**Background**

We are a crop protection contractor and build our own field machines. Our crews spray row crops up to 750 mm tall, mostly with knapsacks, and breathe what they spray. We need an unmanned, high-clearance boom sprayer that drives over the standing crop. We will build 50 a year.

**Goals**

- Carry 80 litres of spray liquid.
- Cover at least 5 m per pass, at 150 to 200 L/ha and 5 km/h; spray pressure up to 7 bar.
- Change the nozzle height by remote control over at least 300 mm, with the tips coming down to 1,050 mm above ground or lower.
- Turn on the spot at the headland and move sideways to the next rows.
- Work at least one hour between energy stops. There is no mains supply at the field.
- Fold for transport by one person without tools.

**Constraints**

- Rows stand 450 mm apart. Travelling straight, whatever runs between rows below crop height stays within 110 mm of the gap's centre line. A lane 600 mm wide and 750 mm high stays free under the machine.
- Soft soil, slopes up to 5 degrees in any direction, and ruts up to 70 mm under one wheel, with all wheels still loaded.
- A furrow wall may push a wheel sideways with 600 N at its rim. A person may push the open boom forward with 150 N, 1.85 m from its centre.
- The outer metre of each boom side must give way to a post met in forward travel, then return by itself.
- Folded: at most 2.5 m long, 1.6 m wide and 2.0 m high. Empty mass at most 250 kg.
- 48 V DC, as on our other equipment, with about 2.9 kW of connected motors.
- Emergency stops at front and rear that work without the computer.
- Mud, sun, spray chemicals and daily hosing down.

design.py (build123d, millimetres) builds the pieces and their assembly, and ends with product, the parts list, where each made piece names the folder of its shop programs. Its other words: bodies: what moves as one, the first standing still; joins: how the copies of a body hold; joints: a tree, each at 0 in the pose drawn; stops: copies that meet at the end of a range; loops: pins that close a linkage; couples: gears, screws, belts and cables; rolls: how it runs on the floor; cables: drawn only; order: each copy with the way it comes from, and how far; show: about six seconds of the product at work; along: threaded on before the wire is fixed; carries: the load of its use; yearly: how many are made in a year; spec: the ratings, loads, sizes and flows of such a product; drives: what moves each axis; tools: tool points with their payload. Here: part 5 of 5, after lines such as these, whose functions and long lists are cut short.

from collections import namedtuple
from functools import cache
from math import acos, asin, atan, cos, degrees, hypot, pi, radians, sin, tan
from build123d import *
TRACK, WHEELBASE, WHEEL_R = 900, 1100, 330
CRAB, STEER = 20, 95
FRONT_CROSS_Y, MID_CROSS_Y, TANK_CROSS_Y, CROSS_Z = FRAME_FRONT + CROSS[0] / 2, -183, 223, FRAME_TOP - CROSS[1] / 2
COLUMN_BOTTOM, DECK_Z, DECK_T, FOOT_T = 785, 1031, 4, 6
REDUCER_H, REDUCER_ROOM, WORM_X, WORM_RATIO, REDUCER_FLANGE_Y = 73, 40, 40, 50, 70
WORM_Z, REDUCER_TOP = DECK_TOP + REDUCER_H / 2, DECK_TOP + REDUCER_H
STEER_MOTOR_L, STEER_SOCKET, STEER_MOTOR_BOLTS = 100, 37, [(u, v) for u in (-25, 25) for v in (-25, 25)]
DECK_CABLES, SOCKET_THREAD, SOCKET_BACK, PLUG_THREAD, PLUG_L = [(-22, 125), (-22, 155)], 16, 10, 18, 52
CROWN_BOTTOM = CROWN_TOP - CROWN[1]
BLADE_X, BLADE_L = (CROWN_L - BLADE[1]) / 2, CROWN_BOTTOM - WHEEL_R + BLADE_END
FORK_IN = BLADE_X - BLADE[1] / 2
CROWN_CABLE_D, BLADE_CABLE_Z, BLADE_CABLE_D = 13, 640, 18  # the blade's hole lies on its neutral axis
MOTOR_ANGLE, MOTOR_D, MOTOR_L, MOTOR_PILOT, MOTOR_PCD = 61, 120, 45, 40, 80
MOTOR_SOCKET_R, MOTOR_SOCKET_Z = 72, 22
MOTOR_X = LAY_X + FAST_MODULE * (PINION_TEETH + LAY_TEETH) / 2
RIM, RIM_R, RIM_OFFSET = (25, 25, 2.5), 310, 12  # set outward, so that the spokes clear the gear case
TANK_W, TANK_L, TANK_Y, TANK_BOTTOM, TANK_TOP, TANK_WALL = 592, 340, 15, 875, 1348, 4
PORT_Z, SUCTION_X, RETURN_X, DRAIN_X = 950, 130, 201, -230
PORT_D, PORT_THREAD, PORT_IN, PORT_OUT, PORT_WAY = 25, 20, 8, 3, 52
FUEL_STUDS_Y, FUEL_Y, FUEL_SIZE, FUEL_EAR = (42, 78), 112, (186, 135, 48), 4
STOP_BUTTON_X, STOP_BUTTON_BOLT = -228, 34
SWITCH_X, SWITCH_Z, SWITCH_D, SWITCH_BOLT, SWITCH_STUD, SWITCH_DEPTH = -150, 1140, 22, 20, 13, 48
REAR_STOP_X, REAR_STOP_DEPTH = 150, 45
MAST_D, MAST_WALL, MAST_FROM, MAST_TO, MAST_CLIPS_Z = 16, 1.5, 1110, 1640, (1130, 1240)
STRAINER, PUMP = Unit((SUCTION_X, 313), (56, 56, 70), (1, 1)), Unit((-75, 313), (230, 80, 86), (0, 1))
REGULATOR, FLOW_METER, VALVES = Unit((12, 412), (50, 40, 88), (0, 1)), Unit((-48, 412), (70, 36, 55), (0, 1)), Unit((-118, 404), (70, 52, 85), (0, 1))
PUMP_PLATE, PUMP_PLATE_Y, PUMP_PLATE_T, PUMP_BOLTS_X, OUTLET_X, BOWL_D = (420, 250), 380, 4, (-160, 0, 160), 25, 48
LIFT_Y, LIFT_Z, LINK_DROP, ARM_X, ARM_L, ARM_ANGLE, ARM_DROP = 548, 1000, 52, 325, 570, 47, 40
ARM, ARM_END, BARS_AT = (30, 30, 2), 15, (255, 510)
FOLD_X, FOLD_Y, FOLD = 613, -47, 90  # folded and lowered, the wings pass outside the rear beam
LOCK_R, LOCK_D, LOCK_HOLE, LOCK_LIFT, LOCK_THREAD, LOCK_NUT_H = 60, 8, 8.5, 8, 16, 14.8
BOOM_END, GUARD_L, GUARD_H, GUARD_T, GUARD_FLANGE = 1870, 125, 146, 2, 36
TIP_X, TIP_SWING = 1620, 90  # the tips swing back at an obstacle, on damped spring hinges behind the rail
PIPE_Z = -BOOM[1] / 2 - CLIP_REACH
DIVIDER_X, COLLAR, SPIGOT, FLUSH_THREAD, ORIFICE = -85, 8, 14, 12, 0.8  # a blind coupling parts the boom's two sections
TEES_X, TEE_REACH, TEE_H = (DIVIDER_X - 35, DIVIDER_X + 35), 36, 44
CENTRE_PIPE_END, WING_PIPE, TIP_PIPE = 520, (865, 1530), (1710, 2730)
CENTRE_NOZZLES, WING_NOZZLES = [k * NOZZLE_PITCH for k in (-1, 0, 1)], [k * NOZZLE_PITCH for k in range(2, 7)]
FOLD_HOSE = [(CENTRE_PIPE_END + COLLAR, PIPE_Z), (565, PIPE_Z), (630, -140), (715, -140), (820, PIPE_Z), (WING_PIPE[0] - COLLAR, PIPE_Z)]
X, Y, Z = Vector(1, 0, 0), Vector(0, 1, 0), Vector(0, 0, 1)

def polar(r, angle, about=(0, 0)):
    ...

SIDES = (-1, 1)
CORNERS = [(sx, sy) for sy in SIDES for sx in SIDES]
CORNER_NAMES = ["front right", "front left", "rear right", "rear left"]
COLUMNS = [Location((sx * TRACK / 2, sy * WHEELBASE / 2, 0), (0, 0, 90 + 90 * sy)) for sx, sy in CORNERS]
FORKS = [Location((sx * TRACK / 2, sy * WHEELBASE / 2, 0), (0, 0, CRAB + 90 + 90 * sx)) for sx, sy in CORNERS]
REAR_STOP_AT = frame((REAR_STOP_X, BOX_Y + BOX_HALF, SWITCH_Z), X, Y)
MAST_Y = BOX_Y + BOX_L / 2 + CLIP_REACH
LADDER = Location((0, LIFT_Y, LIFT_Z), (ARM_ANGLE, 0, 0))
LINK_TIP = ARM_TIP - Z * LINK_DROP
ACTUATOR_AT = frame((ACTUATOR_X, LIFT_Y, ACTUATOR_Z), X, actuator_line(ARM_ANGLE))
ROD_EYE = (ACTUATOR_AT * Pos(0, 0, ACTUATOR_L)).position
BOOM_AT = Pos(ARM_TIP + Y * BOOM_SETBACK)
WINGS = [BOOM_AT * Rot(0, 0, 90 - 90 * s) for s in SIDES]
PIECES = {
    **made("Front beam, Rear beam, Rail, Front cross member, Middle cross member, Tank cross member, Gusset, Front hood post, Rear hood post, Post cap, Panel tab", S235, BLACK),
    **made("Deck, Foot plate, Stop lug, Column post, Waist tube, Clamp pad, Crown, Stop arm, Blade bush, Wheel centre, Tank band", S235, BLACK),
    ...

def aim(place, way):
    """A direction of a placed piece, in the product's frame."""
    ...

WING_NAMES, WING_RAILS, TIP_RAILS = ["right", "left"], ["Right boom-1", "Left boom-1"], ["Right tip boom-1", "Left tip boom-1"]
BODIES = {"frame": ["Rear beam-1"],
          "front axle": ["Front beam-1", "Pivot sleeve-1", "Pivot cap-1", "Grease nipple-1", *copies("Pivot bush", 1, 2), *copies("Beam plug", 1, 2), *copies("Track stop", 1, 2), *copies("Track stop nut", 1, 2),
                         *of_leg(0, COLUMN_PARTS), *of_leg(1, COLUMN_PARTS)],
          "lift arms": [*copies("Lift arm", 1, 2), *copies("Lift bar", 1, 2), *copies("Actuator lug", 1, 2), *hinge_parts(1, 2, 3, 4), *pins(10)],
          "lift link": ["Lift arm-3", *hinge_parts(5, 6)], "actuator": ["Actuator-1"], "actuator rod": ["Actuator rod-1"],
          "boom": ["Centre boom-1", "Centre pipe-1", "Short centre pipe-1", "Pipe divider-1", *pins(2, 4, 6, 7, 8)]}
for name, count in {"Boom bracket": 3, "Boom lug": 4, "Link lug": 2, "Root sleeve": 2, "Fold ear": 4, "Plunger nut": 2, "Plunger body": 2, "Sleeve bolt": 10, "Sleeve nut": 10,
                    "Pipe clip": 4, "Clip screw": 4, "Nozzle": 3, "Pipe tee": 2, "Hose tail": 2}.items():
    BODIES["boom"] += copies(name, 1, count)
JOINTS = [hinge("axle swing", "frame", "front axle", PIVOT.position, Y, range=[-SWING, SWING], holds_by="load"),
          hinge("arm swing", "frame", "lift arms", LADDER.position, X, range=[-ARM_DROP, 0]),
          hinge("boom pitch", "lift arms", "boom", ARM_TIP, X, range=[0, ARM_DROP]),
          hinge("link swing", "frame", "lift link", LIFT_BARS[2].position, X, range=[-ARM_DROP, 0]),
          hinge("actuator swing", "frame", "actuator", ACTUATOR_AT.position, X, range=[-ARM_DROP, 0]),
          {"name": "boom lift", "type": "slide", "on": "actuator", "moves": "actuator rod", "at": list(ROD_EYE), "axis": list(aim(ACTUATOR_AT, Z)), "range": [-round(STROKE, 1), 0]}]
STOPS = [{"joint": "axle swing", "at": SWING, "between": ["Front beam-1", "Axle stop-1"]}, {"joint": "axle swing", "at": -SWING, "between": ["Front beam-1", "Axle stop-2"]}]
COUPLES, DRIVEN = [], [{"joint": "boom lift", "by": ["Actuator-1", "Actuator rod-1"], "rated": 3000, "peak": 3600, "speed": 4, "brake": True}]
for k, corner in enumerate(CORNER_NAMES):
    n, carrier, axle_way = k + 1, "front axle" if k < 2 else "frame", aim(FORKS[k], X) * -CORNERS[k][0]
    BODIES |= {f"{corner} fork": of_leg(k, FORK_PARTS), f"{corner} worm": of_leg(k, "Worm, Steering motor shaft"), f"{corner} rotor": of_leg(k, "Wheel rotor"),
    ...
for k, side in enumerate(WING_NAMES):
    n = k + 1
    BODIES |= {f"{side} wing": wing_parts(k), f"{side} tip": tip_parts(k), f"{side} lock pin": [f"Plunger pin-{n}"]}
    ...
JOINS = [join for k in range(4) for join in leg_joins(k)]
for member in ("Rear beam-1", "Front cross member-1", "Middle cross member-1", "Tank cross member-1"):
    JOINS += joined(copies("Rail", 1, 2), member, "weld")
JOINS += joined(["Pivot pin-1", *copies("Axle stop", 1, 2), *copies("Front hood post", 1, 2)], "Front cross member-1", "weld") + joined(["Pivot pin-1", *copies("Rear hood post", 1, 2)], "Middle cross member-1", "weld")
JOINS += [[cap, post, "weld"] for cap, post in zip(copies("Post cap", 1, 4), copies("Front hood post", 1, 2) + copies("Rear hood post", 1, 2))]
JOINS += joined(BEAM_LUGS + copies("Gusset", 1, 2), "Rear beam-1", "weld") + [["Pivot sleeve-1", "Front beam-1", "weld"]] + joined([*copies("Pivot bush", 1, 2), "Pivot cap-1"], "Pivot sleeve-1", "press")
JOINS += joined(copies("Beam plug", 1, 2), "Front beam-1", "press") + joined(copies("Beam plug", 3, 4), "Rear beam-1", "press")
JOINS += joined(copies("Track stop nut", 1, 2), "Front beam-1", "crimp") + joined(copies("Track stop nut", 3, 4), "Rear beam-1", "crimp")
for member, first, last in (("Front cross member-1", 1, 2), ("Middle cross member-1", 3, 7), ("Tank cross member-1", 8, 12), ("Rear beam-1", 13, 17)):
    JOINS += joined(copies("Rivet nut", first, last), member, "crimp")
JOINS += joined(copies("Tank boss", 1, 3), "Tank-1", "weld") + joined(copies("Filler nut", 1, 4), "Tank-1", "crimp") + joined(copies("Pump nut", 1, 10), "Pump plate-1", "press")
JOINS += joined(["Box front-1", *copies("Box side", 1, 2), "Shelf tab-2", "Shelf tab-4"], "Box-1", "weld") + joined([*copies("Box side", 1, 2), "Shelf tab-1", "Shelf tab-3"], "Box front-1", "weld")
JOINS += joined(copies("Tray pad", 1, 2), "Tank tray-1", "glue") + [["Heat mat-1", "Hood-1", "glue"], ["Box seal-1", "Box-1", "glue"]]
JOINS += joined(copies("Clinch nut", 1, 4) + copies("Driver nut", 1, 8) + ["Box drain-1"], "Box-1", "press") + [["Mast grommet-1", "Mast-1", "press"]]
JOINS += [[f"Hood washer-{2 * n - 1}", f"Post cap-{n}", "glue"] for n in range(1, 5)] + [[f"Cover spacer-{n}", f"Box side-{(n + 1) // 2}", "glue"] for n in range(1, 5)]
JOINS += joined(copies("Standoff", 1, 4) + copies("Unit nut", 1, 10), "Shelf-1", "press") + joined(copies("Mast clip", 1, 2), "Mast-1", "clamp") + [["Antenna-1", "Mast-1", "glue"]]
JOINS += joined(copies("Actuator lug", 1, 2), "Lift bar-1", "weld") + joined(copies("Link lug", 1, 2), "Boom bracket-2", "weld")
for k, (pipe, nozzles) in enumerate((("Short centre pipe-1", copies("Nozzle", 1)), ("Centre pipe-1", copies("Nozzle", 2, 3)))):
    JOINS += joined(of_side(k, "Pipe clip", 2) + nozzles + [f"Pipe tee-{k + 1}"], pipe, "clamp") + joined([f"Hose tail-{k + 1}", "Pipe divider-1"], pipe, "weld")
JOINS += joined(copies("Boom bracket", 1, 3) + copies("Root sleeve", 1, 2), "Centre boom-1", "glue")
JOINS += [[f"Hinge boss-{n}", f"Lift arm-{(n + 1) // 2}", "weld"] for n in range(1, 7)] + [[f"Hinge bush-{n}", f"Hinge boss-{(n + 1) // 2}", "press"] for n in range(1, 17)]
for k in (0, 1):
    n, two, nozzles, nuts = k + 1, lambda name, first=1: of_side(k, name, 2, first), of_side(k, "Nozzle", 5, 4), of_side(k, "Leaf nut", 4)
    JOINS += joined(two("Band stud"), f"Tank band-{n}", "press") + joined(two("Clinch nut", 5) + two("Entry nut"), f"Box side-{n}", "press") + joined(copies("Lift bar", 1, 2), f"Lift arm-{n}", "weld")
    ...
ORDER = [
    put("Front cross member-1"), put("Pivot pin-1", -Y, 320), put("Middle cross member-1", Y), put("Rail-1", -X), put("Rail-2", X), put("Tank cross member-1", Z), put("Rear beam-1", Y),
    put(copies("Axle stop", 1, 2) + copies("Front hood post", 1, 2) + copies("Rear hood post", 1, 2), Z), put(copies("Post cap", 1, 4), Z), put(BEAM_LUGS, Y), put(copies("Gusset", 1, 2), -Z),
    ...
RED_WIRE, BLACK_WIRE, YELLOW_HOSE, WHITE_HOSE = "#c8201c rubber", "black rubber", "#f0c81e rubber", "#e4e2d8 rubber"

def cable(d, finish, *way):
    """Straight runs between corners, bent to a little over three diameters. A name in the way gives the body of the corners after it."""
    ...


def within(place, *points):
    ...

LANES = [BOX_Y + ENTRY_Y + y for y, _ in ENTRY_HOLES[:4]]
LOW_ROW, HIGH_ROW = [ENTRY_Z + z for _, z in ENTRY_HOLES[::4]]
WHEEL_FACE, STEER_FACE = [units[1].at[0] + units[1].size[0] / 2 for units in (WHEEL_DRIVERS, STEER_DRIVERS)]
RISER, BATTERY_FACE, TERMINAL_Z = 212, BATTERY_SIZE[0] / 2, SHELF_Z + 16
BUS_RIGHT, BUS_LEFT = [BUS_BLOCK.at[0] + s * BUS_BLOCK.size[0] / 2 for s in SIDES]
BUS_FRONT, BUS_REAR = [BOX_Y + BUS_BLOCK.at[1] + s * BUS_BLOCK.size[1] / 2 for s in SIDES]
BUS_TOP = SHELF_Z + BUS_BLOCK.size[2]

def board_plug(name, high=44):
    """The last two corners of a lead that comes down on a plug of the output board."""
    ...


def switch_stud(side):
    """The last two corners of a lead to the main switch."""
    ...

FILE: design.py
def leg_cables(k):
    (s, end), corner, column, fork = CORNERS[k], CORNER_NAMES[k], COLUMNS[k], FORKS[k]
    wheel_y, steer_y, (wheel_hole, steer_hole) = LANES[end > 0], LANES[2 + (end > 0)], DECK_CABLES
    wheel = [(s * WHEEL_FACE, wheel_y + 10, LOW_ROW), (s * 200, wheel_y + 10, LOW_ROW), (s * 226, wheel_y, LOW_ROW)]
    steer = [(s * STEER_FACE, steer_y + 40, LOW_ROW), (s * 185, steer_y + 40, LOW_ROW), (s * 222, steer_y, LOW_ROW)]
    if end < 0:
        wheel += [(s * 305, wheel_y, LOW_ROW), (s * 305, -240, LOW_ROW), (s * 275, -325, LOW_ROW), (s * 275, -325, 840), "front axle"]
        steer += [(s * 315, steer_y, LOW_ROW), (s * 315, -260, LOW_ROW), (s * 285, -365, LOW_ROW), (s * 285, -365, 870), "front axle"]
    else:
        wheel += [(s * 275, wheel_y, LOW_ROW), (s * 275, wheel_y, 840)]
        steer += [(s * 275, steer_y, LOW_ROW), (s * 275, steer_y, 870)]
    motor_y, motor_z = polar(MOTOR_X, MOTOR_ANGLE, (0, WHEEL_R))
    carrier, plug_z, socket_z = "frame" if end > 0 else "front axle", DECK_Z - PLUG_L, DECK_Z + SOCKET_BACK
    wheel += within(column, (*wheel_hole, 840), (*wheel_hole, plug_z))
    steer += within(column, (*steer_hole, 870), (*steer_hole, plug_z))
    run, gland = CROWN_BOTTOM + 21, (FORK_IN + MOTOR_SOCKET_Z, motor_y)
    motor_lead = [carrier, *within(column, (*wheel_hole, socket_z), (*wheel_hole, 1118), (-11, 60, 1118), (0, 0, 1184)), f"{corner} fork"]
    motor_lead += within(fork, (0, 0, run), (BLADE_X, 0, run), (BLADE_X, 0, BLADE_CABLE_Z + 6), (BLADE_X + 35, 0, BLADE_CABLE_Z - 22),
                         (*gland, motor_z + MOTOR_SOCKET_R + 35), (*gland, motor_z + MOTOR_SOCKET_R))
    steer_lead = [carrier, *within(column, (*steer_hole, socket_z), (*steer_hole, WORM_Z), (WORM_X - STEER_SOCKET, steer_hole[1], WORM_Z))]
    encoder = [carrier, *within(column, (WORM_X, 120, WORM_Z + 28.5), (WORM_X, 120, REDUCER_TOP + 7), (*polar(29, 70), REDUCER_TOP + 7))]
    return [cable(d, BLACK_WIRE, *way) for d, way in ((8, wheel), (8, motor_lead), (7, steer), (7, steer_lead), (4, encoder))]


def boom_hose(n):
    """From a boom valve over the rear beam, close past the arms' pivot, up the right arm, and in a loop to its tee."""
    y, x, lane, high = VALVES.at[1] + SIDES[n] * VALVES.size[1] / 4, TEES_X[n], -286, 1046 - 16 * n
    riser = [(VALVES.at[0] - VALVES.size[0] / 2, y, PORT_Z), (lane, y, PORT_Z), (lane, y, high), (lane, LIFT_Y - 15 + 8 * n, high)]
    arm = within(LADDER, (lane, BARS_AT[0] + 40, 38 - 14 * n))
    return cable(12, YELLOW_HOSE, *riser, "lift arms", *arm, "boom", *within(BOOM_AT, (x - 30, -TEE_REACH - 140, 20 - 10 * n), (x, -TEE_REACH, 45), (x, -TEE_REACH, PIPE_Z + TEE_H - 18)))


def fold_hose(k):
    """Hangs in a loop from the centre pipe to a wing's pipe, with slack for the whole fold."""
    corners = within(BOOM_AT, *[(SIDES[k] * x, 0, z) for x, z in FOLD_HOSE])
    return cable(12, WHITE_HOSE, "boom", *corners[:3], f"{WING_NAMES[k]} wing", *corners[3:])


def tip_hose(k):
    """Sags under the spring hinge, with slack for its whole swing."""
    start, end = WING_PIPE[1] + COLLAR, TIP_PIPE[0] - COLLAR
    corners = within(WINGS[k], *[(x, 0, PIPE_Z - sag) for x, sag in ((start, 0), (start + 38, 0), (TIP_X, 66), (end - 38, 0), (end, 0))])
    return cable(12, WHITE_HOSE, f"{WING_NAMES[k]} wing", *corners[:3], f"{WING_NAMES[k]} tip", *corners[3:])


CABLES = [lead for k in range(4) for lead in leg_cables(k)] + [
    # Generator to its fuse and on to the battery
    cable(6, RED_WIRE, (-215, -275, 1130), (-303, -275, 1130), (-303, 150, 1130), (-303, LANES[0], HIGH_ROW), (-RISER, LANES[0], HIGH_ROW), (-RISER, LANES[0], 1272), (-45, 255, 1272), (-45, 255, 1230)),
    cable(6, RED_WIRE, (-30, 268, 1230), (-30, 268, 1300), (-215, 400, 1300), (-215, 400, 1168), (-BATTERY_FACE, 420, 1168)),
    cable(6, BLACK_WIRE, (-215, -305, 1130), (-324, -305, 1130), (-324, 150, 1130), (-324, LANES[1], HIGH_ROW), (-RISER, LANES[1], HIGH_ROW), (-RISER, LANES[1], 1160), (-BATTERY_FACE, LANES[1], 1160)),
    # Battery, main switch, fuse, contactor and bus block; the battery's minus
    cable(8, RED_WIRE, (-BATTERY_FACE, 420, SWITCH_Z), *switch_stud(1)),
    cable(8, RED_WIRE, *switch_stud(-1)[::-1], (-198, 350, SWITCH_Z), (-198, 233, SWITCH_Z), (-198, 233, TERMINAL_Z), (-105, 233, TERMINAL_Z), (-60, 254, TERMINAL_Z)),
    cable(8, RED_WIRE, (-60, 269, 1220), (-94, 271, 1220)),
    cable(8, RED_WIRE, (-107, 272.5, 1258), (-107, 272.5, 1284), (-72, 322, 1284), (-72, 322, BUS_TOP)),
    cable(8, BLACK_WIRE, (BATTERY_FACE, 346, 1160), (192, 346, 1160), (192, 346, 1220), (BUS_LEFT, 345, 1220)),
    # Bus block to the wheel drivers, the steering drivers, the actuator and the pump
    cable(9, BLACK_WIRE, (BUS_RIGHT, 322, 1220), (-190, 322, 1220), (-180, 304, 1127)),
    cable(9, BLACK_WIRE, (BUS_LEFT, 333, 1220), (190, 333, 1220), (180, 300, 1127)),
    *[cable(7, BLACK_WIRE, (x, BUS_REAR, 1212), (x + s * 40, 364, 1212), (s * 200, 372, 1212), (s * 200, 385, 1105), (s * 150, 400, 1100), (s * 150, 400, 1062)) for s, x in zip(SIDES, (-70, 25))],
    cable(7, BLACK_WIRE, (BUS_RIGHT, LANES[3], 1220), (-RISER, LANES[3], 1220), (-RISER, LANES[3], HIGH_ROW), (-268, LANES[3], HIGH_ROW), (-268, 535, HIGH_ROW), (-268, 560, 930),
          "actuator", *within(ACTUATOR_AT, (-110, 0, 130), (-62.5, 0, 130))),
    cable(7, BLACK_WIRE, (25, 322, BUS_TOP), (25, 322, 1253), (RISER, LANES[2], 1253), (RISER, LANES[2], HIGH_ROW), (280, LANES[2], HIGH_ROW), (280, 410, HIGH_ROW), (280, 410, 990), (100, 372, 990),
          (-40, 372, 990), (-40, 337.5, 990)),
    # Converter: plus and minus in; 12 V to board and computer
    cable(4, RED_WIRE, (10, 268, 1218), (45, 272, 1218)),
    cable(4, BLACK_WIRE, (20, BUS_FRONT, TERMINAL_Z), (20, 298, TERMINAL_Z), (45, 298, TERMINAL_Z)),
    cable(5, BLACK_WIRE, (130, 300, 1235), (130, 300, 1263), *board_plug("J1", 56)),
    cable(5, BLACK_WIRE, (60, 300, 1235), (60, 300, 1263), (-40, 395, 1263), (-40, 395, 1240)),
    # CAN and the stop loop
    cable(5, BLACK_WIRE, (-25, 437.5, TERMINAL_Z), (-5, 437.5, TERMINAL_Z), (15, 437.5, 1252), *board_plug("J5")),
    cable(5, BLACK_WIRE, (-5, BUS_REAR, TERMINAL_Z), (-5, 385, TERMINAL_Z), (15, 405, 1252), *board_plug("J7")),
    cable(4, BLACK_WIRE, (-120, 298.5, 1232), (-120, 337, 1232), (-60, 337, 1243), (100, 337, 1243), *board_plug("J3")),
    cable(5, BLACK_WIRE, (STOP_BUTTON_X, FRONT_CROSS_Y + 19, 1035), (STOP_BUTTON_X, -378, 1035), (-245, -378, 1100), (-313, -220, 1100), (-313, LANES[2], 1100), (-270, LANES[2], HIGH_ROW),
          (-RISER, LANES[2], HIGH_ROW), (-RISER, LANES[2], 1252), (20, 350, 1252), *board_plug("J2")),

    cable(5, BLACK_WIRE, *within(REAR_STOP_AT, (0, 0, -REAR_STOP_DEPTH), (0, 0, -REAR_STOP_DEPTH - 25)), (195, 433, SWITCH_Z), (195, 474.5, 1252), *board_plug("J9")),
    # Spray unit, engine and antenna
    cable(7, BLACK_WIRE, *board_plug("J4")[::-1], (RISER, 437.5, 1252), (RISER, LANES[3], 1252), (RISER, LANES[3], HIGH_ROW), (269, LANES[3], HIGH_ROW), (269, 388, HIGH_ROW),
          (269, 388, 1003), (-48, 388, 1003), (-48, 402, 970)),
    cable(5, BLACK_WIRE, *board_plug("J8", 77)[::-1], (RISER, LANES[0], 1284), (RISER, LANES[0], HIGH_ROW), (305, LANES[0], HIGH_ROW), (305, -250, HIGH_ROW), (215, -250, HIGH_ROW)),
    cable(5, BLACK_WIRE, (-60, 420, 1240), (-60, 420, 1274), (RISER, LANES[1], 1274), (RISER, LANES[1], HIGH_ROW), (291, LANES[1], HIGH_ROW), (291, MAST_Y, HIGH_ROW), (0, MAST_Y, HIGH_ROW), (0, MAST_Y, MAST_TO)),
    # The engine's starter lead and breather hose, in loops at its front
    cable(8, BLACK_WIRE, (-185, -366, 1090), (-185, -430, 1062), (-128, -430, 1085), (-128, -375, 1058), (-60, -340, 1058)),
    cable(10, BLACK_WIRE, (45, -375, 1050), (45, -440, 1035), (-75, -440, 1040), (-75, -415, 1115), (-23, -420, 1120)),
    # Fuel, suction, pressure and return hoses, and the hoses of the boom
    cable(6, BLACK_WIRE, (0, FUEL_Y - FUEL_SIZE[1] / 2, 1370), (0, -105, 1355), (0, -178, 1295), (140, -180, 1250), (140, -226, 1193)),  # behind the engine, away from its fins
    cable(16, WHITE_HOSE, (SUCTION_X, TANK_Y + TANK_L / 2 - PORT_IN, PORT_Z), (SUCTION_X, 130, PORT_Z), (SUCTION_X, 50, TANK_BOTTOM + TANK_WALL + 9)),  # pick-up tube, down to the tank's floor
    cable(25, BLACK_WIRE, (SUCTION_X, 196, PORT_Z), (SUCTION_X, 285, PORT_Z)),
    cable(25, BLACK_WIRE, (102, PUMP.at[1], PORT_Z), (40, PUMP.at[1], PORT_Z)),
    cable(15, BLACK_WIRE, (OUTLET_X, 352, PORT_Z), (OUTLET_X, 392, PORT_Z)),
    cable(15, BLACK_WIRE, (37, REGULATOR.at[1], PORT_Z), (RETURN_X, REGULATOR.at[1], PORT_Z), (RETURN_X, 196, PORT_Z)),
    *[hose(k) for hose in (boom_hose, fold_hose, tip_hose) for k in (0, 1)],
]

# The 13 tips pass 7.7 L/min at 3 bar and 11.7 at 7 bar, so the regulator's return stirs the tank with 6 L/min or more of the pump's 18.
FLOW_ENDS = [within(BOOM_AT, (tee, -TEE_REACH, PIPE_Z + TEE_H - 4), (x, 0, PIPE_Z - 55)) for tee, x in zip(TEES_X, CENTRE_NOZZLES)]
FLOW_ENDS += [within(wing, (pipe[0] + 20, 0, PIPE_Z), (x, 0, PIPE_Z - 55)) for wing in WINGS for pipe, x in ((WING_PIPE, WING_NOZZLES[0]), (TIP_PIPE, WING_NOZZLES[-1]))]
FLOWS = [{"of": "water", "bar": 7, "in": list(inlet), "out": list(tip), "bore": 1} for inlet, tip in FLOW_ENDS]
# Peak torque of a wheel and of a steering head, a furrow's wall against a wheel, and a hand on the end of a locked wing
LOADS = [{"joint": "front left wheel", "newton_metres": 150}, {"joint": "front left steering", "newton_metres": 120},
         {"on": "Rim-2", "newtons": 600, "way": list(aim(FORKS[1], X)), "at": list((FORKS[1] * Pos(-RIM_OFFSET, 0, WHEEL_R - RIM_R)).position)},
         {"on": "Left tip boom-1", "newtons": 150, "way": [0, -1, 0], "at": list((WINGS[1] * Pos(BOOM_END - 2, 0, 0)).position)}]
STEERING = [f"{corner} steering" for corner in CORNER_NAMES]
SPOT_TURN = degrees(atan(WHEELBASE / TRACK))

product = {
    "name": "Unmanned plant protection vehicle",
    "yearly": 50,
    "pieces": PIECES,
    "bodies": BODIES,
    "joins": JOINS,
    "joints": JOINTS,
    "stops": STOPS,
    "loops": [{"between": ["lift link", "boom"], "at": list(LINK_TIP), "axis": [1, 0, 0]}, {"between": ["actuator rod", "lift arms"], "at": list(ROD_EYE), "axis": [1, 0, 0]}],
    "couples": COUPLES,
    "drives": DRIVEN,
    "rolls": {"along": [*polar(1, CRAB - 90), 0], "wheels": [[f"{corner} wheel", f"Tyre-{k + 1}"] for k, corner in enumerate(CORNER_NAMES)]},
    "tools": [{"on": "Tank-1", "at": [0, TANK_Y, (TANK_BOTTOM + TANK_TOP) / 2], "payload_kg": 80}],
    "carries": [{"on": ["Tank tray-1"], "newtons": 800}],
    "cables": CABLES,
    "order": ORDER,
    "show": [{"move": {"boom lift": -40}, "seconds": 1},
             {"move": {"roll": 1500}, "seconds": 2, "steady": True},
             {"move": {"boom lift": 0, "right lock": LOCK_LIFT, "left lock": LOCK_LIFT, **{name: sx * sy * SPOT_TURN - CRAB for name, (sx, sy) in zip(STEERING, CORNERS)}}, "seconds": 1.2},
             {"move": {"right fold": FOLD, "left fold": FOLD, **{name: -CRAB for name in STEERING}}, "seconds": 1.6},
             {"move": {"right lock": 0, "left lock": 0}, "seconds": 0.3}],
    "spec": {"grams": 200000, "volts": 48, "watts": 2900, "flows": FLOWS, "loads": LOADS},
}
